Subject: Armoured tilling machine for mine clearance

We clear farmland and roadsides of anti-personnel mines. We need an armoured crawler machine that tills the ground with a toothed rotor and breaks up the mines in it. We will take 5 a year. This is a premium product: reliability and field repair matter more than price.

It must treat a strip at least 2.3 m wide to a depth of 250 mm. The ground should be treated before the machine's own tracks reach it. The rotor must follow a cross slope of 4 degrees either way and lift 1 m clear of the ground. Tilling speed is 0.5 km/h or less. Between sites it should manage 4.5 km/h, and it must work on 25% slopes. One tank must last an 8 hour shift.

We think of it as a 35 t machine. Our low-loader takes 40 t, 4.0 m of width and 10 m of length.

One operator drives from a closed, cooled cab that stops fragments of anti-personnel mines. On bad ground he drives by radio with a camera picture. The machine must stop if the signal drops or someone presses a stop button. Stones and fragments must be caught at the front and rear of the rotor. The country is hot and dusty.

We stock round-shank bits with 20 mm shanks, and track chain of 216 mm pitch with 560 mm shoes. Please use both. A worn bit must come out in the field with hand tools.

The builder is an established heavy-machinery firm. It has machining, fabrication, heat treatment, assembly and paint shops, and regular suppliers for castings, forgings, mouldings, hydraulics, electronics and power trains.

**Design reasoning**

**What the ground asks for**

At 0.4 km/h (0.11 m/s), a cut 2.55 m wide and 0.25 m deep moves 0.07 m³/s. I assume 1 MJ/m³ for hard dry soil, still to be tested. That is 71 kW, or 2.7 kN m at 250 rpm.

On a 25% slope, 37 t needs 88 kN to climb, about 36 kN for rolling and 9 kN for the cut: 133 kN of thrust.

The rotor unit is estimated at 6.3 t and its arms at 1.3 t. They hang far ahead of the tracks, so lifting and balance are the other load cases.

**Where the rotor goes, and what turns it**

| Choice | Taken | Alternative | Why it loses |
|---|---|---|---|
| Rotor place | ahead of the tracks | between or behind them | the tracks would roll on live ground |
| Arm pivots | on the track frames, 2.9 m apart | on the hull, about 1.2 m apart | 50 kN sideways at the rotor, 4.3 m ahead, gives 215 kN m: 74 kN at each pivot against 180 |
| Rotor motor | 1,090 mm up a chain case | on the drum's axis | at full depth the axis is 260 mm above ground; a motor flange of 175 mm radius would hang 85 mm above the blast |
| Travel drive | power-shift gearbox, low gear 12.7 times the high one | one-range hydrostatic | 235 kN at 5.1 km/h is a corner power of 333 kW, with a 179 kW engine |

**Spacing and balancing the bits**

The drum is 680 mm across and carries 142 bits; the tips run at 550 mm radius. Lines of bits lie 35 mm apart, 50 mm at the middle. All but the two middle lines have two opposite bits. The middle two oppose each other, which keeps the drum in balance. At 250 rpm the machine advances 27 mm a turn.

Each bit sits in a 20 mm hole that runs right through its holder, so a worn one is driven out from behind. A bypass valve frees the motor, so the drum can be turned by hand.

The motor gives 3.4 kN m at the drum at 25 MPa and 4.75 at 35 MPa, against 2.7 × 290 / 250 = 3.1 needed at the skids' depth. At 25 MPa that is under a tenth to spare on an assumed soil, which must be measured before release. A duplex 32B chain takes 4.75 / 0.154 = 31 kN, a small part of its 450 kN strength. The driven shaft is weakest at its 82 mm neck. The chain pulls 109 mm further out: 62 MPa in bending and 44 in torsion, about 98 MPa combined. That leaves out fatigue at the neck's shoulders, which are drawn sharp: they need radii and a notch sum. Spherical roller bearings 22220 carry the drum.

The motor stands on a plate that slides 45 mm up the case to take up chain wear. A jack screw sets it and six M16 bolts clamp it.

**Depth, lift and tilt**

Skids beside the drum set the depth. Their soles lie 260 mm below the axis, so the bits cut 550 − 260 = 290 mm. With the bits at ground level the unit leans 4.5 degrees nose-up. The arms turn 3.9 degrees on the way down, so the skids lie almost flat at work.

| Axis | Needs | Has |
|---|---|---|
| Lift, two cylinders | 285 kN m / 2.85 m = 100 kN | 2 × 90 kN |
| Tilt, one cylinder | 31 kN × 3.2 m / 0.67 m = 148 kN | 312 kN pulling |
| Travel, two sprockets | 133 kN | 2 × 55 kN m / 0.468 m = 235 kN |
| Front curtain | about 0.4 kN m | 2 × 12.9 kN × 0.103 m = 2.7 kN m |

The left brace is a screw strut and the right one is the tilt cylinder. A diagonal brace takes the side load.

About 6.3 t some 2.9 m ahead of the front roller pulls the nose down with 18 t m. Twenty counterweight slabs of 143 kg, 4.2 m behind that roller, give back 12 t m. Hull and tracks, some 26 t, must give the other 6 t m; where their centre lies is still to be worked out.

**One engine for everything**

The rotor takes 89 kW at the shaft, about 105 with pump losses. Creeping at full thrust takes 26 kW, about 37 with losses, and the fan takes 11. The sum is 153 kW of the engine's 179.

Each final drive has a 77:19 gear pair and a bought 5:1 hub reducer rated at 90 kN m. The track frames swing on a 140 mm shaft and an equaliser bar, so both tracks stay on rough ground.

**Stopping fragments**

The cab shell and doors are 6 mm plate of 450 HB, with 53 mm glass and 20 mm at the rear. An air conditioner keeps the cab under pressure. Curtains with 63 chain strands in front and 49 behind catch debris; the front one swings up. The rear one, 2.16 m wide, leaves 0.2 m of drum open a side and needs one more hanger at each end.

**Making five a year**

Most pieces number 5 to 40 a year, so I avoid forging dies and permanent moulds. Bit holders are the exception, at 710 a year.

| Pieces | Material | Process | What it asks of the shape |
|---|---|---|---|
| Hull, track frames, hood, arms | S355 | plate cut, tube sawn, welded | bearing seats bored after welding |
| Cab shell, doors, tank covers | 450 HB steel | laser-cut, folded, welded with little heat | bends of 18 mm radius, three thicknesses |
| Skid soles | 450 HB steel | cut and folded | 80 mm radius in 20 mm plate |
| Bit holders | 42CrMo4 | drop-forged; foot and seat milled | 5 degrees of draft, 1.5 mm of stock |
| Bull gears, sprockets | 42CrMo4 | sand-cast, machined, teeth hardened | draft; webbed gear |
| Shafts, pins, rollers | 42CrMo4 | turned, or ground from bar; rollers, their axles and the joint pins hardened | shoulders and lead-ins |
| Axle, pivot and yoke bushes | phosphor bronze | turned | allowance for closing when pressed in |
| Controller boards | FR4 | board assembly | flat base, sealed cover |

Engine, transmission, steering unit, hub reducers, pumps, cylinders, valves, glass and track chains are bought.

**Hoses to a moving rotor**

Five hoses and a cable conduit rise from the right of the radiator guard, arch over to a rope mast on the rear frame and cross the hood. The arch gives slack for lift and tilt. The rotor has its own closed circuit, so the 90 l tank never sees its full flow.

Two 12 V batteries give 24 V. The stop buttons and the radio's safety contacts lie in series with one relay. When it drops, the brakes close and the rotor pump centres. The radio contacts open after 0.5 s without signal. A relay that sticks would defeat every stop, so a second, monitored one must be added.

**Assembly and service**

1. Weld and bore the hull; fit steering unit, transmission, engine and final drives.
2. Add guard, deck, tanks and cab, then slide on the complete track frames.
3. Close the tracks and load the counterweight.
4. Slide the drum sideways into the hood, bolt on the side plates, then fit bearings and chain case.
5. Pin the arms, braces and lift rods, and connect the hoses.

The side plates unbolt again, so the drum comes out without cutting.

**Check against the brief**

| Target | Verdict |
|---|---|
| Strip 2.3 m | met: 2.51 m over the outer bit tips |
| Depth 250 mm | met: 290 mm |
| Treated before the tracks | missed by 5 to 26 mm a side: the holders clear 2,550 mm and the bit tips 2,508 mm, against 2,560 mm over the shoes; the skids also run on untreated ground, and must move in behind the drum or be proved against a mine. Before release drum and hood must grow by at least two lines of bits a side: 2,508 + 140 = 2,648 mm. That is 44 mm a side over the shoes, of which a 4 degree tilt about the arm pivots, 530 mm up, takes 37. What steering needs beyond that has to be tried, and the machine gets wider than 3.5 m |
| Cross slope 4° | met: about 5.6° |
| Lift 1 m | met: 1.19 m under the bits |
| 0.5 and 4.5 km/h | met: 0.4 and 5.1 |
| 25% slope | thrust met; stability to be tested |
| 8 h on a tank | met: 490 l at 46 l/h, full power, is 10.6 h |
| 35 t class, 40 t limit | estimated 36.8 t: 5% over the class, and 8% under the limit is too little to call met on an estimate; to be weighed with the roll-over frame and the wider rotor. Question to the buyer: is 35 t a ceiling, or does the low-loader's 40 t decide? |
| 4.0 × 10 m | met: 3.5 × 8.9 m |
| Fragments, debris, heat, dust | to be tested, with the rear curtain widened |
| Radio, cameras and stops | fitted; to be tested |
| Stock bits and tracks, hand tools | met: 20 mm holes right through, 216 mm pitch, 560 mm shoes |
| Premium price | not costed |

Some weak spots remain. There is no roll-over frame. Before release the cab must get one, proved to ISO 3471 at the machine's full mass; it will add to the 36.8 t. Tilt has no sensor, so the operator judges it by eye; for radio work the cylinder must get one. If a lift cylinder pushes down at full pressure, 177 kN, a corner bolt of the radiator guard sees about 100 kN. Friction holds about 30, so the bolt then bears in its hole. The raised rotor hangs on the same joint, so dowels must take the shear before release. None of these changes is in the model yet: it still has the narrower drum, hood and rear curtain, the skids beside the drum and the sharp shoulders on the driven shaft, and lacks the roll-over frame, the second relay, the tilt sensor and the dowels.

design.py (build123d, millimetres) builds the pieces and their assembly, and ends with product, the parts list, where each made piece names the folder of its shop programs. Part 1 of 11:

FILE: design.py
"""Armoured crawler demining tiller, 35 t.

x points to the machine's left, y rearward from the sprocket axis, z up from the grouser tips.
Pieces of the rotor unit have their origin on the rotor axis, those of the push arms on the trunnion axis.
"""

import math

from build123d import *


SIDES = (1, -1)  # left, right
CENTRE = [(0, 0)]


def polar(r, angle, at=(0, 0)):
    return at[0] + r * math.cos(math.radians(angle)), at[1] + r * math.sin(math.radians(angle))


def heading(a, b):
    return math.degrees(math.atan2(b[1] - a[1], b[0] - a[0]))


def swung(point, angle, at=(0, 0)):
    """A point of a frame that lies at `at` and is turned by `angle`."""
    return polar(math.hypot(*point), heading((0, 0), point) + angle, at)


def ring(pcd, count, start=0, at=(0, 0)):
    return [polar(pcd / 2, start + 360 * k / count, at) for k in range(count)]


def grid(across, along):
    return [(a, b) for a in across for b in along]


def shifted(points, by):
    return [(p[0] + by[0], p[1] + by[1], *p[2:]) for p in points]


def pair(*sizes):
    return [s * size for s in SIDES for size in sizes]


def both(inner, thickness):
    """Where a plate starts on the left and on the right."""
    return inner, -inner - thickness


def rect(a0, a1, b0, b1, r=0):
    return [(a0, b0, r), (a1, b0, r), (a1, b1, r), (a0, b1, r)]


# ---------------------------------------------------------------- standard parts
THREAD_PITCH = {3: 0.5, 5: 0.8, 6: 1, 8: 1.25, 10: 1.5, 12: 1.75, 16: 2, 18: 1.5, 20: 2.5, 24: 3, 48: 5}
CLEAR = {3: 3.4, 5: 5.5, 6: 6.6, 8: 9, 10: 11, 12: 13.5, 16: 17.5, 20: 22, 24: 26}  # ISO 273 medium
HEX_HEAD = {5: (8, 3.5), 6: (10, 4), 8: (13, 5.3), 10: (16, 6.4), 12: (18, 7.5), 16: (24, 10), 20: (30, 12.5), 24: (36, 15)}  # ISO 4017
NUT_M24_H = 21.5  # ISO 4032
PLAY, GRIP, SEAT_GRIP = 0.1, 0.09, 0.02  # running clearance off a shaft; interference of a bush, and of a bearing seat m5
BUSH_PLAY, LIP_W, PORT_D, NIPPLE_D, OIL_HOLE_D = 0.2, 7, 18, 8, 4  # a bush closes by its grip as it is pressed in; plugs are M18 x 1.5
FACE_SEAL_RISE, FACE_SEAL_W, FACE_SEAL_OUT, THRUST_T = 46, 24, 1, 4  # its seat over the shaft, how deep it lies and how far it stands out; the flange of a bush
PIN_D, BALL_D, BALL_W, BALL_RING_D, EYE_T = 60, 92, 63, 105, 40  # ISO 12240-1 GEH 60
RING_GRIP = 0.04  # a housing P7 round an outer ring
BALL_SEAT = BALL_RING_D - RING_GRIP
LUG_T, LUG_GAP, LUG_REACH, EYE_REACH = 30, 64, 100, 110
PIN_GRIP = LUG_GAP + 2 * LUG_T
ARM_EYE_T, ARM_LUG_T, ARM_LUG_GAP, LUG_FOOT, GUSSET_T, GUSSET_TIP = 60, 50, 84, 110, 20, 30
ARM_PIN_GRIP = ARM_LUG_GAP + 2 * ARM_LUG_T
PIN_BUSH_D, PLAIN_EYE_R, PLAIN_EYE_T = 70, 60, 60
RING_GROOVE_D, RING_GROOVE_W = 109, 4.15  # DIN 472 105 x 4
EYE_TOOLING_HOLES = grid([EYE_REACH - 22], pair(80))
SPLINE_MODULE, SPLINE_LASH = 3, 0.1  # involute splines, centred on their flanks
BIG_PIN_D, BIG_BUSH_D, BUSH_L, KEEPER_T, PIVOT_PLAY = 100, 115, 80, 12, 0.25

# ---------------------------------------------------------------- rotor
ROTOR_AT, UNIT_PITCH = (-5680, 555), 4.5
WORK_X, DRUM_R, DRUM_T = 1275, 340, 25
DISC_X, DISC_T, STUB_D, STUB_FLANGE_T = 1130, 30, 120, 30
STUB_BOLTS = ring(200, 8, 22.5)
HOLDER_T, BIT_PITCH, BITS_A_SIDE, BIT_SEAT, BIT_RAKE = 35, 35, 71, (-49, 512), 50
SOCKET_D, SOCKET_L, SHANK_D, HOLDER_EDGE_R, HOLDER_FOOT = 50, 50, 20, 3, [(-53, 320), (68, 320)]
FORGE_DRAFT, FORGE_STOCK = 5, 1.5
HOLDERS = [  # six rows that run in an M across the drum; each holder has one opposite, the two in the middle each other
    (s * (WORK_X - SOCKET_D / 2 - BIT_PITCH * (k // 2)), 60 * (k // 2 % 3) + 180 * ((k + (s < 0)) % 2) + 7 * abs(k // 2 - 18))
    for s in SIDES for k in range(BITS_A_SIDE)
]
BEARING_X, BEARING_BORE, BEARING_D, BEARING_W = 1284, 100, 180, 46  # spherical roller bearing 22220
HOUSING_D, HOUSING_SPIGOT, HOUSING_BOLTS = 290, 210, ring(254, 8, 22.5)
LOCATING_W, ROTOR_FLOAT = 15, 8  # a ring each side fixes the driven bearing; the idle one floats at least this far each way
HOUSING_NOSE, WRAP_GUARD_D, WRAP_GUARD_T = 1226, 273, 10

# ---------------------------------------------------------------- hood and rear frame
SIDE_X, SIDE_T, FLANGE_W, FLANGE_T = 1285, 25, 90, 25
SIDE_OUT = SIDE_X + SIDE_T
FLANGE_X = SIDE_OUT + FLANGE_W / 2
HOOD_FRONT, ROOF_Z, ROOF_T, CROWN_Z = -610, 695, 20, 820
ROOF_TOP = ROOF_Z + ROOF_T
CASE_NOTCH = (-150, 540)
FRONT_FLANGE_BOLTS, REAR_FLANGE_BOLTS, FOOT_BOLTS = (-560, -350, -200), (600, 720), (300, 440, 580)
FRONT_CLEAT_BOLTS, REAR_CLEAT_BOLTS = [(-535, 615), (-350, 615), (-245, 615)], [(570, 615), (700, 615), (700, 425), (700, 255)]
STOP_BOLTS = grid((-585, -545), (245, 295))
LINER_R, LINER_T, LINER_ARC = 590, 12, (20, 150)
FRAME_X, FRAME_FRONT, FRAME_BACK, FRAME_LOW, FRAME_TOP, FACE_T, FRAME_T = 1730, 785, 995, 60, 1105, 20, 15
PIN_Y = FRAME_BACK + LUG_REACH
ARM_PIN_Z, LIFT_PIN_Z, BRACE_PIN_Z, STAY_PIN_X = 220, 330, 930, 1000
SKID_W, SOLE_T, SOLE_R, SKID_T = 400, 20, 80, 20
SOLE = [(-485, -30), (-228, -250), (396, -250), (FRAME_FRONT - SOLE_T / 2, -80), (FRAME_FRONT - SOLE_T / 2, 150)]
SKID_SIDE_BOLTS, SKID_REAR_BOLTS = [(-340, 55), (345, -35), (560, 80)], grid(pair(100), (25, 110))
TOE_RISE, SKID_RIB_Y = 25, 305
FREE_VALVE_AT, FREE_VALVE_BOLTS = (-20, -120), grid(pair(55), pair(30))
VALVE_BLOCK, VALVE_H, VALVE_PAD_T = rect(-75, 75, -45, 45, 8), 65, 20
VALVE_PORT_UP = ROOF_TOP + VALVE_PAD_T + 40
HOSE_POST_AT, SELECTOR_AT = (320, -5), (-400, 420)

# ---------------------------------------------------------------- rotor drive
CASE_LEAN, CASE_L, CASE_R, CASE_WALL = 20, 1090, 215, 12
CASE_X, CASE_BACK_T, CASE_W, LID_T, COVER_T = 1345, 20, 146, 15, 12
CASE_IN = CASE_X + CASE_BACK_T
LID_OUT = CASE_IN + CASE_W + LID_T
CASE_EARS, HATCH_Z = grid(pair(265), [560]), 880
CASE_PAD_D, CASE_PAD_T = 34, CASE_X - SIDE_OUT
HATCH_BOLTS = grid(pair(42), (HATCH_Z - 115, HATCH_Z + 115))
LOWER_COVER_BOLTS, UPPER_COVER_BOLTS, MOTOR_BOLTS = ring(382, 12, 15), ring(316, 8, 22.5), ring(316, 8, 22.5)
CHAIN_PITCH, CHAIN_ROLLER, CHAIN_ROWS, ROTOR_TEETH, MOTOR_TEETH = 50.8, 29.2, pair(58.55 / 2), 19, 15  # ISO 606 32B-2
ROTOR_WHEEL_R, MOTOR_WHEEL_R = (CHAIN_PITCH / 2 / math.sin(math.pi / z) for z in (ROTOR_TEETH, MOTOR_TEETH))
HUB_X, HUB_L, HUB_D, HUB_SPLINES, HUB_BORE, WHEEL_T = 1370, 126, 150, 30, 85, 25
WHEEL_SEAT_R, WHEEL_TOOTH_H, WHEEL_FLARE, WHEEL_BEVEL = CHAIN_ROLLER / 2 + 0.2, 12, 25, (4, 16)  # the bevel leads the links on
WHEEL_TOOLING_HOLES = ring(186, 6)
CHAIN_X, HUB_SPLINE, HUB_SPLINE_D = CASE_IN + CASE_W / 2, (HUB_X - 10, HUB_X + HUB_L - 2), SPLINE_MODULE * (HUB_SPLINES + 2)
TENSIONER_BOLTS = grid([0], (HATCH_Z - 50, HATCH_Z + 50))
MOTOR_TRAVEL, MOTOR_PLATE_T, MOTOR_PLATE_R, SPIGOT_D, SHAFT_WAY_R = 45, 25, 185, 200, 60  # the motor stands lowest with a new chain, and slides up the case as it wears
MOTOR_X, MOTOR_AT = CASE_X - MOTOR_PLATE_T, swung((0, CASE_L), -CASE_LEAN)
SLOT_Y, SLOT_Z, SLOT_W, SLOT_EDGE = 194, (-20, -110, -200), 18.5, 28  # ISO 273 coarse
MOTOR_PLATE_BOLTS = grid(pair(SLOT_Y), SLOT_Z)
MOTOR_JACK_NUT_UP, MOTOR_JACK_ROOM = 42, 45  # the welded nut over the hood roof; room for the spanner beside the screw
PICKUP_R, PICKUP_GAP, PICKUP_GUARD_BOLTS = 75, 1.5, grid((-20, 55), (-112, 52))
PICKUP_AT = (PICKUP_R - 2, MOTOR_TRAVEL / 2)  # it faces the pulse wheel's holes over the motor's whole travel
PICKUP_GUARD_Y, PICKUP_GUARD_Z, PICKUP_GUARD_OUT, PICKUP_GUARD_FOOT = (-45, 165), (-90, 30), 80, 38  # it stands upright on the leaning case
BOX_FRONT, BOX_BACK, BOX_LOW, BOX_TOP, BOX_X, BOX_T = -140, 220, 335, 690, 1770, 6
BOX_FRONT_BOLTS, BOX_REAR_BOLTS = grid([BOX_FRONT - 48], (365, 580)), grid([BOX_BACK + 48], (380, 600))

# ---------------------------------------------------------------- chain curtains
GATE_HINGE, GATE_EYE, GATE_BASE, GATE_STROKE = (-630, 765), (-665, 868), (-185, 868), 75
GATE_LEVER_X, GATE_ARM_X, GATE_ARM_T, GATE_PIN_D, GATE_LUG_T, GATE_GAP = 490, 1180, 25, 30, 20, 42
GATE_PORTS, GATE_PORT_Z = (-80, -300), 48
GATE_GRIP = GATE_GAP + 2 * GATE_LUG_T
GATE_WASHER_T, CLEVIS_GAP = 8, GATE_ARM_T + 1  # washers locate one knuckle and each barrel; the other three knuckles float
TUBE_AT, TUBE_D, RAIL_T = (-818, 780), 76, 20
RAIL_Y = TUBE_AT[0] - TUBE_D / 2 - RAIL_T
STRAND_PITCH, STRANDS_A_PLATE, HANGER_T, HANGER_H, HANGER_EYE, HANGER_BOLT_Z = 44, 7, 8, 135, 16, 105
HANGER_PITCH = STRAND_PITCH * STRANDS_A_PLATE
FRONT_HANGERS, REAR_HANGERS = ([HANGER_PITCH * k for k in range(-n, n + 1)] for n in (4, 3))
STRANDS = [STRAND_PITCH * (k - 3) for k in range(STRANDS_A_PLATE)]
HANGER_BOLTS = pair(126)
FRONT_HANGER_Z, REAR_HANGER_Z, CURTAIN_X = 660, 15, HANGER_PITCH * 4.5
LINK_WIRE, LINK_PITCH, LINK_R = 10, 40, 13  # DIN 5685 A
STRAND_Z = HANGER_EYE - 14.8  # the middle of the top link's bow

# ---------------------------------------------------------------- push arms, braces and lift
TRUNNION_AT, ARM_X, ARM_W, ARM_H, ARM_WALL, ARM_CAP_T = (-1360, 530), 1540, 180, 260, 20, 20
ARM_KINK, ARM_HEEL, ARM_SPLAY = -1860, -145, 3
ARM_REAR_L = ARM_HEEL - ARM_CAP_T - ARM_KINK
TRUNNION_X = ARM_X - ARM_REAR_L * math.tan(math.radians(ARM_SPLAY))
TRUNNION_D, TRUNNION_BALL_D, TRUNNION_BALL_W, TRUNNION_RING_D, TRUNNION_RING_W = 80, 115, 75, 130, 50  # ISO 12240-1 GEH 80
TRUNNION_SEAT, TRUNNION_LIP_D, TRUNNION_LIP_X = TRUNNION_RING_D - RING_GRIP, 120, TRUNNION_RING_W / 2 + PLAY
TRUNNION_PAD_T, TRUNNION_BLOCK_T, TRUNNION_EAR, TRUNNION_BOLTS = 40, 80, 60, grid([0], pair(100))
ARM_PIN, LIFT_PIN, BRACE_PIN = (swung((PIN_Y, z), -UNIT_PITCH, ROTOR_AT) for z in (ARM_PIN_Z, LIFT_PIN_Z, BRACE_PIN_Z))
ARM_L, ARM_PITCH = math.dist(TRUNNION_AT, ARM_PIN), heading(ARM_PIN, TRUNNION_AT)
FOOT_PAD_T = 15
BRACE_FOOT_AT = (-1990, ARM_H / 2 + FOOT_PAD_T + LUG_REACH)
BRACE_TOP = swung((BRACE_PIN[0] - TRUNNION_AT[0], BRACE_PIN[1] - TRUNNION_AT[1]), -ARM_PITCH)
BRACE_TOE = heading((0, TRUNNION_X), (-BRACE_TOP[0], ARM_X))  # each brace lies in one plane with both balls of its arm, so that it does not roll the arm
BRACE_HEAD_AT = (-math.hypot(BRACE_TOP[0], ARM_X - TRUNNION_X), BRACE_TOP[1])
BRACE_L, BRACE_D, PLUG_L, TILT_STROKE = math.dist(BRACE_FOOT_AT, BRACE_HEAD_AT), 108, 90, 60
SCREW_D, SCREW_PITCH, SCREW_L, SCREW_HEAD, SCREW_RELIEF, SCREW_OUT, LOCK_NUT_H = 64, 6, 220, 30, 12, 96, 32  # each brace is set 20 shorter or longer at its head
STAY_FOOT, STAY_HEAD = (ARM_X - ARM_W / 2 - LUG_REACH, -2400), (STAY_PIN_X, -ARM_L)  # the centre brace leaves 1.6 times a side load along the arm pin
STAY_L = math.dist(STAY_FOOT, STAY_HEAD)
LIFT_X, YOKE_AT, LIFT_RANGE = 770, (-3730, 2110), (-780, 260)
LIFT_EYE_R, LIFT_EYE_T, LIFT_CHEEK_D, LIFT_CHEEK_FOOT_D = 80, 30, 120, 150  # its bevelled cheeks let the eye lean between the lugs as the rotor unit tilts
LIFT_L, LIFT_LEAN = math.dist(YOKE_AT, LIFT_PIN), heading(LIFT_PIN, YOKE_AT) - 90
YOKE_DEPTH, YOKE_T, YOKE_GAP, YOKE_BLOCK_T, YOKE_H, YOKE_PIN_D, YOKE_EAR, YOKE_BOLT_Z = 100, 40, 176, 60, 190, 70, 35, 68
YOKE_FACE_X, JOURNAL_L, JOURNAL_COLLAR = LIFT_X - YOKE_DEPTH - YOKE_T, 200, 140
POT_AT, POT_CRANK, POT_BOLTS = (-3490, 1895), 150, ring(92, 4)
POT_LINK_L, POT_LINK_X, POT_LINK_T = math.dist(YOKE_AT, POT_AT), YOKE_FACE_X - 8.5, 8
POT_COVER_BOLTS = grid(pair(40), [-150])

# ---------------------------------------------------------------- tracks
GAUGE, LINKS, TRACK_PITCH, SHOE_W, SHOE_T, GROUSER = 2000, 41, 216, 560, 14, 72
PIN_TO_SHOE, PIN_TO_RAIL, RAIL_IN, RAIL_W, TRACK_BUSH_D = 55, 68, 52, 44, 72
GROUND_PIN_Z = GROUSER + SHOE_T + PIN_TO_SHOE
SHOE_BOLTS = grid(pair(RAIL_IN + RAIL_W / 2), (-22, 40))
SPROCKET_AT, SPROCKET_TEETH, SPROCKET_T, SPROCKET_BOLTS = (0, 630), 27, 70, ring(676, 20, 9)
SPROCKET_R = TRACK_PITCH / 2 / math.sin(2 * math.pi / SPROCKET_TEETH)
SPROCKET_TIP_R, SPROCKET_BEVEL, CAST_DRAFT = SPROCKET_R + 20, (12, 40), 1.2
IDLER_AT, IDLER_R, IDLER_RIM_T, IDLER_HUB_D, IDLER_HUB_L, RECOIL = (-3050, 555), 330, 25, 160, 207, 80
ROLLER_R, ROLLER_L, ROLLER_Y, ROLLER_BOLT_Y = 110, 258, (-2540, -2220, -1900, -1555, -1210, -890, -570), 70
ROLLER_Z = GROUND_PIN_Z + PIN_TO_RAIL + ROLLER_R
GUARD_TIES, GUARD_TIE_D = [((a + b) / 2, 280) for a, b in zip(ROLLER_Y, ROLLER_Y[1:-1])], 40
PEEP_AT, PEEP_X, PEEP_BOLTS = (-1470, 738), 156, grid(pair(80), [0])
AXLE_D, AXLE_END_D, AXLE_BUSH_D, AXLE_BUSH_L, AXLE_HEAD_T, COLLAR_EAR = 70, 60, 82, 70, 12, 35
IDLER_HEAD_T, IDLER_OIL_Z = 8, 7
AXLE_SEAL_D = AXLE_D + FACE_SEAL_RISE
CARRIER_R, CARRIER_L, CARRIER_Y, CARRIER_Z = 85, 200, (-2050, -1090), 975
CARRIER_FACE = CARRIER_L / 2 + FACE_SEAL_OUT
BRACKET_X, BRACKET_OUT, BRACKET_PAD_T, BRACKET_FOOT_T, BRACKET_BOLTS = 200, 255, 25, 40, grid([0], pair(95))
BEAM_IN, BEAM_W, SOLE_Z, BEAM_LOW, HORN_TOP, GUIDE_Z, BEAM_TOP = 130, 100, 370, 400, 480, 650, 700
BEAM_X, BEAM_OUT = BEAM_IN + BEAM_W / 2, BEAM_IN + BEAM_W
ROLLER_AXLE_END, ROLLER_OIL_Z, ROLLER_GUARD_T = BEAM_OUT - 15, 30, 12
SPLICE_AT, SPLICE_T, SPLICE_BOLTS = grid((-2735, -705), [265]), 25, grid([0], pair(32))
HORN_FRONT, BEAM_FRONT, BEAM_BACK, SLIDE_L, FORK_T = -3320, -2700, -850, 200, 20
FORK_IN, SLIDE_T, SLIDE_PLAY, GIB_T = IDLER_HUB_L / 2 + FACE_SEAL_OUT, 100, 0.5, 12  # the fork clears the beams by 5.5 a side; shimmed side plates guide it
IDLER_AXLE_END, GIB_BOLTS = FORK_IN + FORK_T + SLIDE_T, shifted(grid(pair(72), pair(55)), (IDLER_AT[0], (HORN_TOP + GUIDE_Z) / 2))
SLIDE_FRONT, TAKE_UP = IDLER_AT[0] - SLIDE_L / 2, 60  # grease pumped into the adjuster moves the idler forward
IDLER_STOP_BOLTS = grid([0], (HORN_FRONT + 30, HORN_FRONT + 80))
STOP_PITCH = 470  # two milled stops set the height of each guide above its horn
REAR_STOP_BOLTS = shifted(IDLER_STOP_BOLTS, (0, STOP_PITCH))
CROSSHEAD_Y, SPRING_Y, SPRING_L, SPRING_D, SPRING_WIRE, SPRING_SEAT_T, SPRING_ROD_D = -2600, -2350, 1100, 250, 65, 50, 48
SPRING_Z, SPRING_FREE, PILOT_D, PILOT_L = 575, 1215, 116, 100
CROSSHEAD_T = 60
CROSSHEAD_FRONT = CROSSHEAD_Y - 10 - CROSSHEAD_T
SPRING_BACK, SPRING_ROD_END = SPRING_Y + SPRING_L, SPRING_Y + SPRING_FREE + SPRING_SEAT_T + 55  # the nut is fully on before the spring bears
PIVOT_AT, PIVOT_BOLTS, PIVOT_FLOAT = (-650, 640), ring(250, 8), 3
PIVOT_SHAFT_END, PIVOT_NOSE_D, PIVOT_LEAD = 1214, 133, 6  # DIN 3760 lead-in for the seals
PIVOT_SUNK = GAUGE / 2 + BEAM_OUT - PIVOT_SHAFT_END
PIVOT_D, PIVOT_BUSH_D, PIVOT_BOSS_D, PIVOT_TUBE_D, PIVOT_TUBE_T, OIL_GROOVE = 140, 155, 200, 180, 10, (8, 2)
EQUALISER_Y, EQUALISER_X, EQUALISER_T, EQUALISER_GAP, EQUALISER_SWING = -2350, 670, 60, 81, 5

# ---------------------------------------------------------------- final drives
MODULE, PINION_TEETH, GEAR_TEETH, BACKLASH, PLANETARY_RATIO = 6, 19, 77, 0.3, 5
GEAR_X, GEAR_T, PINION_ANGLE = 530, 120, 120
GEAR_HUB_D, GEAR_RIM_D, GEAR_WEB_T, GEAR_WEB_R, GEAR_POCKET_DRAFT, GEAR_TOOLING_HOLES = 160, 400, 45, 15, 5, ring(280, 6)
SPLINES, SPLINE_BORE, SPLINE_D, SPLINE_W = 10, 82, 92, 12  # ISO 14
GEAR_CENTRES = MODULE * (PINION_TEETH + GEAR_TEETH) / 2
PINION_AT = polar(GEAR_CENTRES, PINION_ANGLE, SPROCKET_AT)
PINION_X, PINION_D, PINION_RING_D, PINION_BEARING_W = 380, 70, 125, 31  # cylindrical roller bearing NUP 2214
PINION_SEAT, PINION_SEAL_D, PINION_SPLINES, PINION_SPLINE = PINION_RING_D - RING_GRIP, 100, 21, (PINION_X, PINION_X + 62)
SEAL_CARRIER_T, SEAL_CARRIER_BOLTS, PINION_CAP_BOLTS = 8, ring(154, 4, 45), [polar(77, PINION_ANGLE + a, PINION_AT) for a in pair(28, 100)]
GEAR_CASE_W, GEAR_CASE_WALL, GEAR_CASE_R, PINION_CASE_R, GEAR_COVER_T, DRIVE_HUB_D = 150, 56, 310, 140, 40, 620
GEAR_COVER_BOLTS = [polar(GEAR_CASE_R - 28, PINION_ANGLE + a, SPROCKET_AT) for a in range(45, 316, 30)] + [
    polar(PINION_CASE_R - 28, PINION_ANGLE + a, PINION_AT) for a in (-55, 0, 55)
]
DOWEL_D, DOWEL_L, GEAR_DOWELS = 25, 70, [polar(GEAR_CASE_R - 28, PINION_ANGLE + a, SPROCKET_AT) for a in pair(60, 150)]
GEAR_PLUGS = [polar(243, a, SPROCKET_AT) for a in (PINION_ANGLE + 30, 270)]  # filler and drain
SPINDLE_BOLTS = ring(400, 24, 7.5)  # at 170 kN each they hold 120 kN m by friction; the reducer's reaction is 64 at most
PINION_FACE = (GEAR_X - 5, GEAR_X + GEAR_T + 5)
HUB_FACE, ANVIL_WAY_D = 1205, 100  # an anvil backs the sun shaft through this port while its bearing is pressed on

# ---------------------------------------------------------------- hull
HULL_IN, HULL_T, HULL_LOW, HULL_TOP, HULL_FRONT, HULL_BACK = 480, 40, 430, 1480, -3895, 340
HULL_OUT = HULL_IN + HULL_T
EQUALISER_GREASE_WAY = (-EQUALISER_GAP / 2 - HULL_T - 15, -20)  # mouth and outlet along the pin
GEAR_COVER_X = HULL_OUT + GEAR_CASE_W
SPINDLE_X, INNER_BEARING_X, INNER_SEAL_X = GEAR_COVER_X + GEAR_COVER_T, HULL_OUT - PINION_BEARING_W, HULL_IN - 2
CHIN_Y, CHIN_Z, NOSE_TOP, BULKHEAD_Y, FLOOR_T, CRANK_Z = -3300, 770, 1200, -530, 30, 1000
BELLY_Y, BELLY_L, BELLY_T, BELLY_BOLTS = (-2610, -1250), 1350, 15, grid(pair(HULL_IN + HULL_T / 2), (-600, 0, 600))
PAD_X, PAD_Z, PAD_BOLTS, ENGINE_PADS, GEARBOX_PADS = 410, 1000, grid([0], pair(50)), (-3100, -2080), (-1350, -820)
STEERING_FOOT_Z, STEERING_BOLTS, COOLER_BOLTS = 530, grid(pair(430), (-470, 270)), grid(pair(390, 440), [-3480])
FAN_AT, FAN_D, SHROUD_Y, CARDAN_BOLTS, HEADLAMP_Y = (0, -3560, 1650), 800, -3630, ring(136, 4, 45, (0, CRANK_Z)), -3680
COUPLING_Y, COUPLING_L, COUPLING_BOLTS = -580, 150, ring(156, 8, 22.5, (0, CRANK_Z))
VENT_L, VENT_W, VENT_PITCH, VENT_X = 165, 20, 32, pair(92, 275)  # the fan draws its air from above
BONNET_VENTS = grid(VENT_X, [50 + VENT_PITCH * k for k in range(13)]) + grid(VENT_X[:1], [50 + VENT_PITCH * k for k in range(13, 31)])
GUARD_VENTS = grid(VENT_X, [-3270 - 40 * k for k in range(6)])
GUARD_FRONT, GUARD_BACK, GUARD_TOP, GUARD_FRONT_T, GUARD_T = -3900, -3230, 2220, 25, 30
SHIM_T = 6  # a pack of 0.5 to 3 mm leaves, made up to the gap that is found; it is drawn as one plate
GUARD_IN = HULL_OUT + SHIM_T
GUARD_OUT, GUARD_FACE = GUARD_IN + GUARD_T, GUARD_FRONT - GUARD_FRONT_T
GUARD_BOLT_Y, GUARD_BOLT_Z = (-3780, -3480, -3180, -2920), (900, 1120)
GUARD_BOLTS = grid(GUARD_BOLT_Y, GUARD_BOLT_Z)
GRILLE_W, GRILLE_LOW, GRILLE_TOP, GRILLE_X, GRILLE_T, SLAT_PITCH = 505, 1260, 2060, 257, 20, 58
GRILLE_BOLTS, HEADER_BOLTS = grid(pair(236), (1340, 1980)), grid(pair(500), (2100, 2180))
MAST_FOOT_LOW, MAST_FOOT_TOP, MAST_FOOT_END, MAST_FOOT_T, SHELF_T, COUPLING_H = 2000, 2185, -527, 20, 10, (120, 60)
MAST_FOOT_BOLTS, LIFT_HOSE_WAYS, POT_CABLE_WAY = grid([-542], (MAST_FOOT_TOP - 93, MAST_FOOT_TOP - 25)), [(-3340, 2020), (-3285, 2120)], (-3370, POT_AT[1])
LAMP_X, LAMP_W, LAMP_H, LAMP_BOLTS = 415, 250, 175, grid(pair(35), [0])
MARKER_AT, MARKER_H, CLIP_PADS = (100, -3750), 200, grid([-3480], (2050, 2170))
BONNET_X, BONNET_TOE, BONNET_L, BONNET_RISE, BONNET_T, BONNET_Z = 490, 9, 1345, 5, 10, 2235
SILL_BOLTS = (-2750, -2400, -2050)
ARMOUR_T = 6
SIDE_COVER = [(270, 1590), (1320, 1590), (1320, 2170), (45, 2170)]
SIDE_COVER_LATCHES, SIDE_COVER_HINGE_Y, LATCH_WAY, LATCH_THROW = grid((400, 1200), [1730]), (220, 670, 1120), rect(-26, 26, -67, 63, 4), 18
PANEL_HINGE, PANEL_HINGE_L, COVER_HINGE_L, GRILLE_HINGE_Z = (10, 11), 80, 180, (1410, 1910)
STACK_AT, STACK_D, STACK_TOP, CLEANER_AT, BREATHER_AT = (-180, -2655), 178, 3250, (-110, -2370), (0, -2100)
CLEANER_Z, STACK_BAND_Z = 2650, 2470
DECK_T, DECK_X, DECK_FRONT, DECK_BACK = 15, 1190, -1700, 500
DECK_TOP = HULL_TOP + DECK_T
DECK_BOLTS, OUTRIGGER_Y = grid(pair(HULL_IN + HULL_T / 2), (-1820, -1350, -720, -450)), (-1260, -160)
OUTRIGGER, OUTRIGGER_W = [(HULL_OUT, 1250), (700, 1345, 100), (1060, 1370, 80), (1150, HULL_TOP)], 200
LEFT_OUTRIGGER = [(HULL_OUT, 1250), (750, 1385, 300), (1150, 1440, 20), (1150, HULL_TOP)]  # no hose tray hangs on this side
OUTRIGGER_T, TRAY_Y, TRAY_L = 8, sum(OUTRIGGER_Y) / 2, OUTRIGGER_Y[1] - OUTRIGGER_Y[0] - 70
TRAY_BOLT_X, TRAY_BOLT_Y = (90, 190, 290), 65  # along the outrigger's flange, and from its web
TANK_FRONT, TANK_BACK, TANK_IN, TANK_EDGE, TANK_OUT, TANK_CREASE, TANK_TOP = -1170, 80, 750, 1125, 1177, 1895, 2087
TANK_SKIN = [(TANK_IN, TANK_TOP), (TANK_EDGE, TANK_TOP), (TANK_OUT, TANK_CREASE), (TANK_OUT, DECK_TOP)]
TAIL_Y, TAIL_Z, TANK_FOOT_X, TANK_FOOT_BOLTS = 440, 1660, 1149, (-1080, -550, -20)
TANK_TABS, REAR_STOP_AT = grid(pair(TANK_IN + 40), (TANK_FRONT + 25, TANK_BACK + ARMOUR_T + 25)), ((TANK_IN + TANK_EDGE) / 2 - ARMOUR_T, 1580)
FUEL_X, FUEL_FRONT, FUEL_BOLTS, SUMP_X, SUMP_Y, SUMP_LOW = 740, -140, [(s * x, y) for s in SIDES for x, y in ((250, 475), (150, -175), (650, 475), (440, -175))], 460, (-120, 325), 1215
TAIL = [(TANK_BACK + 9, TANK_TOP - 8), (TAIL_Y, TAIL_Z), (TAIL_Y, DECK_TOP)]
FUEL_WRAP = [(FUEL_FRONT, DECK_TOP + ARMOUR_T), (FUEL_FRONT, TANK_TOP), (TANK_BACK, TANK_TOP), (TAIL_Y, TAIL_Z), (TAIL_Y, DECK_TOP + ARMOUR_T)]
SUMP = [(SUMP_Y[0], DECK_TOP), (SUMP_Y[0], SUMP_LOW), (SUMP_Y[1], SUMP_LOW), (SUMP_Y[1], DECK_TOP)]
TANK_ROOF, LAMP_PAD_T, FILLER_AT, REAR_LAMP_AT, SIDE_CAMERA_AT = TANK_TOP + ARMOUR_T / 2, 20, (450, -30), (1000, -20), (920, -520)
BATTERY_AT, BATTERY_BOLTS = grid([940], (-860, -260)), grid(pair(130), pair(200))
OIL_TANK_AT, OIL_TANK_BOLTS = (-940, -310), grid(pair(120), pair(330))
BATTERY_WAY, GROMMET_D, FUEL_COCKS = (1000, -1142), 44, grid((340, 390), [-50])
SUCTION_D, SUCTION_AT, OUTLET_D, OUTLET_Z = 90, (-340, 1374), 130, 1418
ACCESS_T, DRAIN_Y, ROUND_COVER_BOLTS = 10, 110, ring(172, 4, 45)
HAND_HOLE_AT, HAND_HOLE_D = (-25, 1170), 140
HOSE_WAY_AT, WAY_COVER_BOLTS, LEAD_WAY = (-965, 1360), grid(pair(221), pair(45)), (-1100, 1400)
TANK_MID, TANK_HATCH = (TANK_FRONT + TANK_BACK) / 2, [(-590, 1525), (590, 1525), (590, 1865), (-590, 1865)]
TANK_LATCH_AT, TANK_HINGE_Z = (-465, 1735), (1600, 1790)
FILTER_AT, FILTER_LID_BOLTS = (-OIL_TANK_AT[0], TANK_MID - OIL_TANK_AT[1] - 150), ring(194, 4, 45)  # in the roof of the cover
VALVE_AT, VALVE_BOLTS = (-940, -920), grid(pair(110), pair(170))
VALVE_PORT_X, VALVE_PORT_Z = 80, (1380, 1414, 1448)  # they face inboard, under the deck

# ---------------------------------------------------------------- cab
CAB_FRONT, CAB_NOSE_X, DOOR_ANGLE, DOOR_WALL, CAB_FLARE, CAB_BACK, CAB_RAKE = -1880, 270, 27, 772, 5.5, -170, 3
CAB_SHOULDER = polar(DOOR_WALL, 90 - DOOR_ANGLE, (CAB_NOSE_X, CAB_FRONT))


def cab_side(y, out=0):
    """A point of the left side wall, which opens toward the rear."""
    return CAB_SHOULDER[0] + (y - CAB_SHOULDER[1]) * math.tan(math.radians(CAB_FLARE)) + out / math.cos(math.radians(CAB_FLARE)), y


def cab_plan(*rear):
    half = [(CAB_NOSE_X, CAB_FRONT), CAB_SHOULDER, *rear]
    return [(-x, y) for x, y in half[::-1]] + half


MOUNT_H, CAB_FLOOR_T, CAB_TOP, CEILING_T, ROOF_H, CAB_ROOF_T, CAB_BEND_R = 45, 20, 3085, 15, 55, 10, 18
CAB_LOW = DECK_TOP + MOUNT_H + CAB_FLOOR_T
CAP_Z = CAB_TOP + CEILING_T + CAB_ROOF_T
CAB_ROOF_Z = CAP_Z + ROOF_H
ROOF_BACK = CAB_BACK - 80
CAB_PLAN, ROOF_PLAN, ROOF_LIP = cab_plan(cab_side(CAB_BACK)), cab_plan(cab_side(ROOF_BACK)), 9
CAP_PLAN, CAP_T, CAP_BEND_R, CAP_SLOPE, CAP_SKIRT, CAP_INSET, CAP_RELIEF = cab_plan(cab_side(-880), (450, ROOF_BACK - 10)), 6, 30, 45, 51, 55, 4
CAP_BOLTS = grid(pair(300), [-1480]) + grid(pair(230), [-400])
CAB_MOUNTS = grid(pair(380), [-1580]) + grid(pair(640), [-260])
SILL_X, CAB_HANDLES = 32, grid(pair(232), [2740])
MOUNT_NECK_D, MOUNT_SLEEVE_D, REBOUND_H = 56, 32, 28
CAB_COOLER_Z, CAB_COOLER_BOLTS = 680, grid(pair(230), pair(90))  # on the rear wall
DOOR = [(150, 1600), (730, 1600), (730, 3070), (45, 3070), (45, 2100)]
DOOR_X, DOOR_HINGE, DOOR_HINGE_Z, DOOR_SWING = 10, (23.5, 742), (1800, 2850), 100
LATCH_AT, LATCH_GRIP, DROP_AT, DROP_X, DROP_STROKE = (165, 1870), DOOR_X + ARMOUR_T / 2, (345, 1630), -18, 145
LATCH_D, CAM_T, CAM_BACK = 30, 14, LATCH_GRIP + 18
DOOR_WINDOW = [(165, 2050), (520, 2050), (520, 2800), (325, 2800), (140, 2500)]
SIDE_WINDOW, SLIT_WINDOW = [(-1000, 2395), (-800, 2395), (-800, 2910), (-1000, 2910)], [(-500, 2395), (-385, 2395), (-385, 2910), (-500, 2910)]
END_WINDOW, FRONT_WINDOW_Z, REAR_WINDOW_Z = [(-145, -220), (145, -220), (145, 220), (-145, 220)], 2680, 1105
GLASS_T, REAR_GLASS_T, GLASS_LAP, WINDOW_FRAME_W, WINDOW_BOLT_OFF, RETAINER_T = 58, 23, 22, 60, 42, 10  # the panes with their rubber edging
PANE_X, RETAINER_X = (ARMOUR_T + GLASS_T) / 2, (ARMOUR_T + RETAINER_T) / 2 + GLASS_T
BEACON_AT, BEACON_BOLTS = [(380, -860), (105, -860), (115, -570), (-170, -570)], ring(170, 2, 45)
AERIAL_AT, CAMERA_AT = [(320, -600), (410, -480)], (0, -1630)
WIPER_AT, NOZZLE_AT, FRONT_WIPER_Z = (640, 2380), (630, 2270), 3020
MONITOR_AT, MONITOR_BOLTS, PEDAL_AT = (0, -1700), grid(pair(90), pair(40)), (-200, -1380)
BRAKE_PEDAL_AT, LOCK_LEVER_Y = (-50, PEDAL_AT[1]), -75
SEAT_AT, SEAT_W, SEAT_BOLTS = (0, -880), 480, grid(pair(170), pair(170))  # ISO 11112
CONSOLE_AT, CONSOLE_W, CONSOLE_L, CONSOLE_H, CONSOLE_BOLTS = (420, -900), 260, 560, 520, grid(pair(160), pair(220))
LEVER_Y, STOP_BUTTON_Y, PANEL_D = -200, 20, 22  # IEC 60947-5-1
RADIO_AT, FUSE_BOX_AT, BOX_BOLTS, BASE_T = (-480, -430), (480, -430), grid(pair(90), [0]), 8
ROOF_BOLTS = grid(pair(210), [CAB_FRONT + 34]) + [(s * x, y) for s in SIDES for x, y in (cab_side(y, -34) for y in (-1130, -660, -300))]
CONTROLLER_AT, CONTROLLER_BOLTS = grid(pair(170), [-410]), grid(pair(110), pair(55))
FLOOR_SLOT = rect(-290, 290, -600, -540, 20)
TRANSIT_WAYS = [(CONTROLLER_AT[k][0] + pin, -570, d) for k, pin, d in ((0, -50, 8), (0, 20, 10), (0, 52, 10), (0, 85, 10), (1, -24, 8), (1, -12, 8), (1, 12, 12), (1, 36, 12), (1, 50, 6))]
TRANSIT_WAYS += [(275, -590 + 8 * k, 6) for k in range(6)]
BOARD_W, BOARD_L, BOARD_T, BOARD_Z, BOARD_HOLES = 170, 110, 1.6, 14, grid((-80, 0, 80), pair(50))

# ---------------------------------------------------------------- counterweight
WEIGHT_Y, WEIGHT_PLATE_T, WEIGHT_IN, WEIGHT_SIDE_T, WEIGHT_TOP, WEIGHT_FLOOR, WEIGHT_WALL_T = HULL_BACK + HULL_T, 50, 390, 60, 1730, 1190, 40
SLABS, SLAB_T, SLAB_Y, TIE_Z, TIE_D = 20, 50, 1200, 1450, 50
SLAB_GAP, JACK_X, JACK_L = 25, pair(250), 100  # two jack screws in each wall close the gap and squeeze the stack
BAY_FRONT, BAY_BACK = SLAB_Y - SLAB_GAP, SLAB_Y + SLABS * SLAB_T + SLAB_GAP
BAY_OUT = (BAY_BACK - BAY_FRONT) / 2 + WEIGHT_WALL_T
WEIGHT_BOLTS = grid(pair(485), (570, 780, 990)) + grid(pair(90, 200, 310), [1100])
BRACKET_SKIN, BRACKET_W, BRACKET_SKIN_T, BRACKET_BOW_R, BRACKET_CHEEK_T = [(1200, 1190), (1470, 1372), (2280, 1372)], 165, 10, 420, 15  # a rounded box each side, behind the track

# ---------------------------------------------------------------- frames of the assemblies
HERE, ALONG_X, ALONG_Y, FACE_FORWARD = Location(), Rot(0, 90, 0), Rot(-90, 0, 0), Rot(0, 0, -90)
UNIT = Pos(0, *ROTOR_AT) * Rot(-UNIT_PITCH, 0, 0)
SOCKET = Pos(0, *BIT_SEAT) * Rot(BIT_RAKE, 0, 0)  # from the drum's axis to a bit's seat
ON_DRUM = SOCKET.inverse()
CASE = UNIT * Rot(-CASE_LEAN, 0, 0)
MOTOR, HATCH = CASE * Pos(0, 0, CASE_L), CASE * Pos(CHAIN_X, 0, 0)
MOTOR_JACK = UNIT * Pos(MOTOR_X - HEX_HEAD[24][0] / 2, MOTOR_AT[0], ROOF_TOP) * Rot(0, 0, 90)  # it stands on its head, over the side plate and under the motor's axis
PICKUP_GUARD = MOTOR * Rot(CASE_LEAN + UNIT_PITCH, 0, 0)
ARM = Pos(0, *TRUNNION_AT) * Rot(ARM_PITCH, 0, 0)
STAY = ARM * Pos(*STAY_FOOT) * Rot(0, 0, heading(STAY_FOOT, STAY_HEAD) - 90) * ALONG_X
BONNET_TOP = Pos(0, GUARD_BACK, BONNET_Z) * Rot(BONNET_RISE, 0, 0)
CAB_REAR = Pos(0, CAB_BACK - 10, CAB_LOW) * Rot(CAB_RAKE, 0, 0) * Rot(0, 0, 90)
OUT = {s: Rot(0, 90 * s, 0) for s in SIDES}  # z points outboard
FLIP = {s: Rot(0, 0, 90 - 90 * s) for s in SIDES}  # x points outboard
TRACK = {s: Pos(s * GAUGE / 2, 0, 0) for s in SIDES}
BRACE_FOOT = {s: ARM * Pos(s * TRUNNION_X, 0, 0) * Rot(0, 0, s * BRACE_TOE) * Pos(0, *BRACE_FOOT_AT) for s in SIDES}
BRACE = {s: BRACE_FOOT[s] * Rot(heading(BRACE_FOOT_AT, BRACE_HEAD_AT), 0, 0) for s in SIDES}
ARM_FORK = {s: UNIT * Pos(s * ARM_X, PIN_Y, ARM_PIN_Z) for s in SIDES}
LIFT = {s: Pos(s * LIFT_X, *YOKE_AT) * Rot(LIFT_LEAN, 0, 0) for s in SIDES}
YOKE = {s: LIFT[s] * FLIP[s] for s in SIDES}
DRIVE = {s: Pos(0, *SPROCKET_AT) * OUT[s] for s in SIDES}
GEAR_LINE = Pos(0, *SPROCKET_AT) * Rot(PINION_ANGLE - 90, 0, 0)  # z points at the pinion
GEAR = {s: GEAR_LINE * OUT[s] for s in SIDES}
PINION = {s: Pos(0, *PINION_AT) * Rot(PINION_ANGLE - 90, 0, 0) * OUT[s] for s in SIDES}
BONNET = {s: Pos(s * BONNET_X, GUARD_BACK + 2, 0) * Rot(0, 0, s * BONNET_TOE) for s in SIDES}
DOORWAY = {s: Pos(s * CAB_NOSE_X, CAB_FRONT, 0) * Rot(0, 0, -s * DOOR_ANGLE) for s in SIDES}
DOOR_LEAF = {s: DOORWAY[s] * Pos(s * DOOR_X, 0, 0) for s in SIDES}
LATCH = {s: DOOR_LEAF[s] * Pos(0, *LATCH_AT) * OUT[s] for s in SIDES}
DROP = {s: DOOR_LEAF[s] * Pos(s * DROP_X, *DROP_AT) * FLIP[s] for s in SIDES}
DROP_HOLE = swung(swung((DOOR_X + DROP_X - DOOR_HINGE[0], DROP_AT[0] - DOOR_HINGE[1]), DOOR_SWING, DOOR_HINGE), -DOOR_ANGLE, (CAB_NOSE_X, CAB_FRONT))
CAB_SIDE = {s: Pos(s * CAB_PLAN[-1][0], CAB_BACK, 0) * Rot(0, 0, -s * CAB_FLARE) * Pos(0, -CAB_BACK, 0) for s in SIDES}

CONSOLE = {s: Pos(s * CONSOLE_AT[0], CONSOLE_AT[1], CAB_LOW) for s in SIDES}
LOCK_LEVER = {s: CONSOLE[s] * Pos(0, LOCK_LEVER_Y, 0) for s in SIDES}
DOOR_HINGES = {(s, z): DOORWAY[s] * Pos(s * DOOR_HINGE[0], DOOR_HINGE[1], z) * Rot(0, 90 - 90 * s, 0) for s in SIDES for z in DOOR_HINGE_Z}
REAR_LAMP = {s: Pos(s * REAR_LAMP_AT[0], REAR_LAMP_AT[1], TANK_ROOF) * Rot(0, 0, 180) for s in SIDES}
IDLER = {s: TRACK[s] * Pos(0, *IDLER_AT) for s in SIDES}
PIVOT_END = {s: Pos(s * (GAUGE / 2 + BEAM_OUT), *PIVOT_AT) * OUT[s] for s in SIDES}
ARM_REAR = {s: ARM * Rot(0, 90 - 90 * s, 0) * Pos((ARM_X + TRUNNION_X) / 2, ARM_KINK + ARM_REAR_L / 2, 0) * Rot(0, 0, ARM_SPLAY) for s in SIDES}
BEAMS = [TRACK[s] * Pos(x, 0, 0) for s in SIDES for x in pair(BEAM_X)]
PIVOT_BUSH_SHIFT = [-s if s * x > 0 else 0 for s in SIDES for x in pair(BEAM_X)]  # the outer bushes lie flush inside, clear of the lead-ins
ROLLERS = [TRACK[s] * Pos(0, y, ROLLER_Z) for s in SIDES for y in ROLLER_Y]
CARRIERS = [TRACK[s] * Pos(0, y, 0) * FLIP[s] for s in SIDES for y in CARRIER_Y]
ROLLER_AXLES = [TRACK[s] * Pos(0, y, ROLLER_Z) * OUT[s] for s in SIDES for y in ROLLER_Y]
IDLER_ENDS = [IDLER[s] * OUT[end] * Pos(0, 0, IDLER_HUB_L / 2) for s in SIDES for end in SIDES]
ROLLER_ENDS = [at * OUT[end] * Pos(0, 0, ROLLER_L / 2) for at in ROLLERS for end in SIDES]
CARRIER_ENDS = [at * Pos(0, 0, CARRIER_Z) * OUT[end] * Pos(0, 0, CARRIER_L / 2) for at in CARRIERS for end in SIDES]
BRACE_HEADS = [at * Pos(0, length - EYE_REACH, 0) * Rot(90, 0, 0) for at, length in ((BRACE[1], BRACE_L), (STAY, STAY_L))]
BOW_PORT = Pos(CHAIN_X, 0, 0) * Rot(CASE_LEAN, 0, 0) * Pos(0, 0, CASE_R)
COVER_FACE = {s: BONNET[s] * Pos(s * (BONNET_T / 2 + ARMOUR_T), 0, 0) for s in SIDES}
HATCH_FACE = {s: Pos(s * (TANK_OUT + 1.5 * ARMOUR_T), TANK_MID, 0) for s in SIDES}
COVER_HINGES = {s: [COVER_FACE[s] * Pos(0, y, SIDE_COVER[2][1]) * FLIP[s] * Rot(90, 0, 0) for y in SIDE_COVER_HINGE_Y] for s in SIDES}
GRILLE_HINGES = [Pos(s * (GRILLE_X + GRILLE_W / 2), GUARD_FACE - GRILLE_T, z) * FACE_FORWARD * Rot(90 - 90 * s, 0, 0) for s in SIDES for z in GRILLE_HINGE_Z]
HATCH_HINGES = {s: [HATCH_FACE[s] * Pos(0, TANK_HATCH[1][0], z) * Rot(0, 90 - 90 * s, 0) for z in TANK_HINGE_Z] for s in SIDES}
COVER_LATCHES = [COVER_FACE[s] * Pos(0, *p) * FLIP[s] for s in SIDES for p in SIDE_COVER_LATCHES]
HATCH_LATCHES = [HATCH_FACE[s] * Pos(0, *TANK_LATCH_AT) * ALONG_Y * FLIP[s] for s in SIDES]
FILTER_LIDS = [Pos(0, TANK_MID, 0) * FLIP[s] * Pos(*FILTER_AT, TANK_ROOF) for s in SIDES]
REAR_STOPS = [Pos(s * REAR_STOP_AT[0], TAIL_Y + ARMOUR_T / 2, REAR_STOP_AT[1]) * ALONG_Y for s in SIDES]
CAB_COOLER = CAB_REAR * Pos(0, 0, CAB_COOLER_Z)
OUTRIGGER_SOLE = Plane(Pos(OUTRIGGER[1][0], 0, OUTRIGGER[1][1]) * Rot(0, -heading(*OUTRIGGER[1:3]), 0))
TRAY = Pos(0, TRAY_Y, 0) * FLIP[-1]
TRAY_BOLTS = grid(TRAY_BOLT_X, pair(OUTRIGGER_Y[1] - TRAY_Y - TRAY_BOLT_Y))
ROUND_COVERS = [Pos(0, y + DRAIN_Y, HULL_LOW - BELLY_T) * Rot(180, 0, 0) for y in BELLY_Y] + [Pos(HULL_OUT, *SUCTION_AT) * ALONG_X]
ROUND_COVERS += [Pos(s * HULL_OUT, *HAND_HOLE_AT) * OUT[s] for s in SIDES]
WAY_COVER = Pos(HULL_OUT, *HOSE_WAY_AT)
SLIDES = [IDLER[s] * FLIP[end] * Pos(FORK_IN + FORK_T, -IDLER_AT[0], -IDLER_AT[1]) for s in SIDES for end in SIDES]
SPLICES = [TRACK[s] * Pos(s * (BEAM_OUT + ROLLER_GUARD_T), *at) * FLIP[s] for s in SIDES for at in SPLICE_AT]
YOKE_BEARINGS = [Pos(0, y, 0) * ALONG_X * Rot(0, 0, 90) for y in pair((YOKE_GAP + YOKE_BLOCK_T) / 2)]
LUGS = both(LUG_GAP / 2, LUG_T)
UNIT_PINS = [Pos(s * x, *at) * OUT[s] for x, at in ((ARM_X, BRACE_PIN), (LIFT_X, LIFT_PIN)) for s in SIDES]
UNIT_PINS += [UNIT * Pos(STAY_PIN_X, PIN_Y, ARM_PIN_Z), ARM * Pos(*STAY_FOOT)]
GATE_PINS = [UNIT * Pos(x, *at) * ALONG_X for x, at in grid(pair(GATE_LEVER_X, GATE_ARM_X), [GATE_HINGE]) + grid(pair(GATE_LEVER_X), [GATE_BASE])]
TIE = Pos(0, SLAB_Y + SLABS * SLAB_T / 2, TIE_Z)
JACKS = [TIE * Rot(90 * s, 0, 0) * Pos(x, 0, 0) for s in SIDES for x in JACK_X]
FRONT_WINDOW, REAR_WINDOW = Pos(0, CAB_FRONT, FRONT_WINDOW_Z) * FACE_FORWARD, CAB_REAR * Pos(0, 0, REAR_WINDOW_Z)


# ---------------------------------------------------------------- planes, sketches and features
def side(x=0):
    """Sketch in (y, z); extrudes to the left."""
    return Plane.YZ.offset(x)


def front(y=0):
    """Sketch in (x, z); extrudes forward."""
    return Plane.XZ.offset(-y)


def level(z=0):
    """Sketch in (x, y); extrudes upward."""
    return Plane.XY.offset(z)
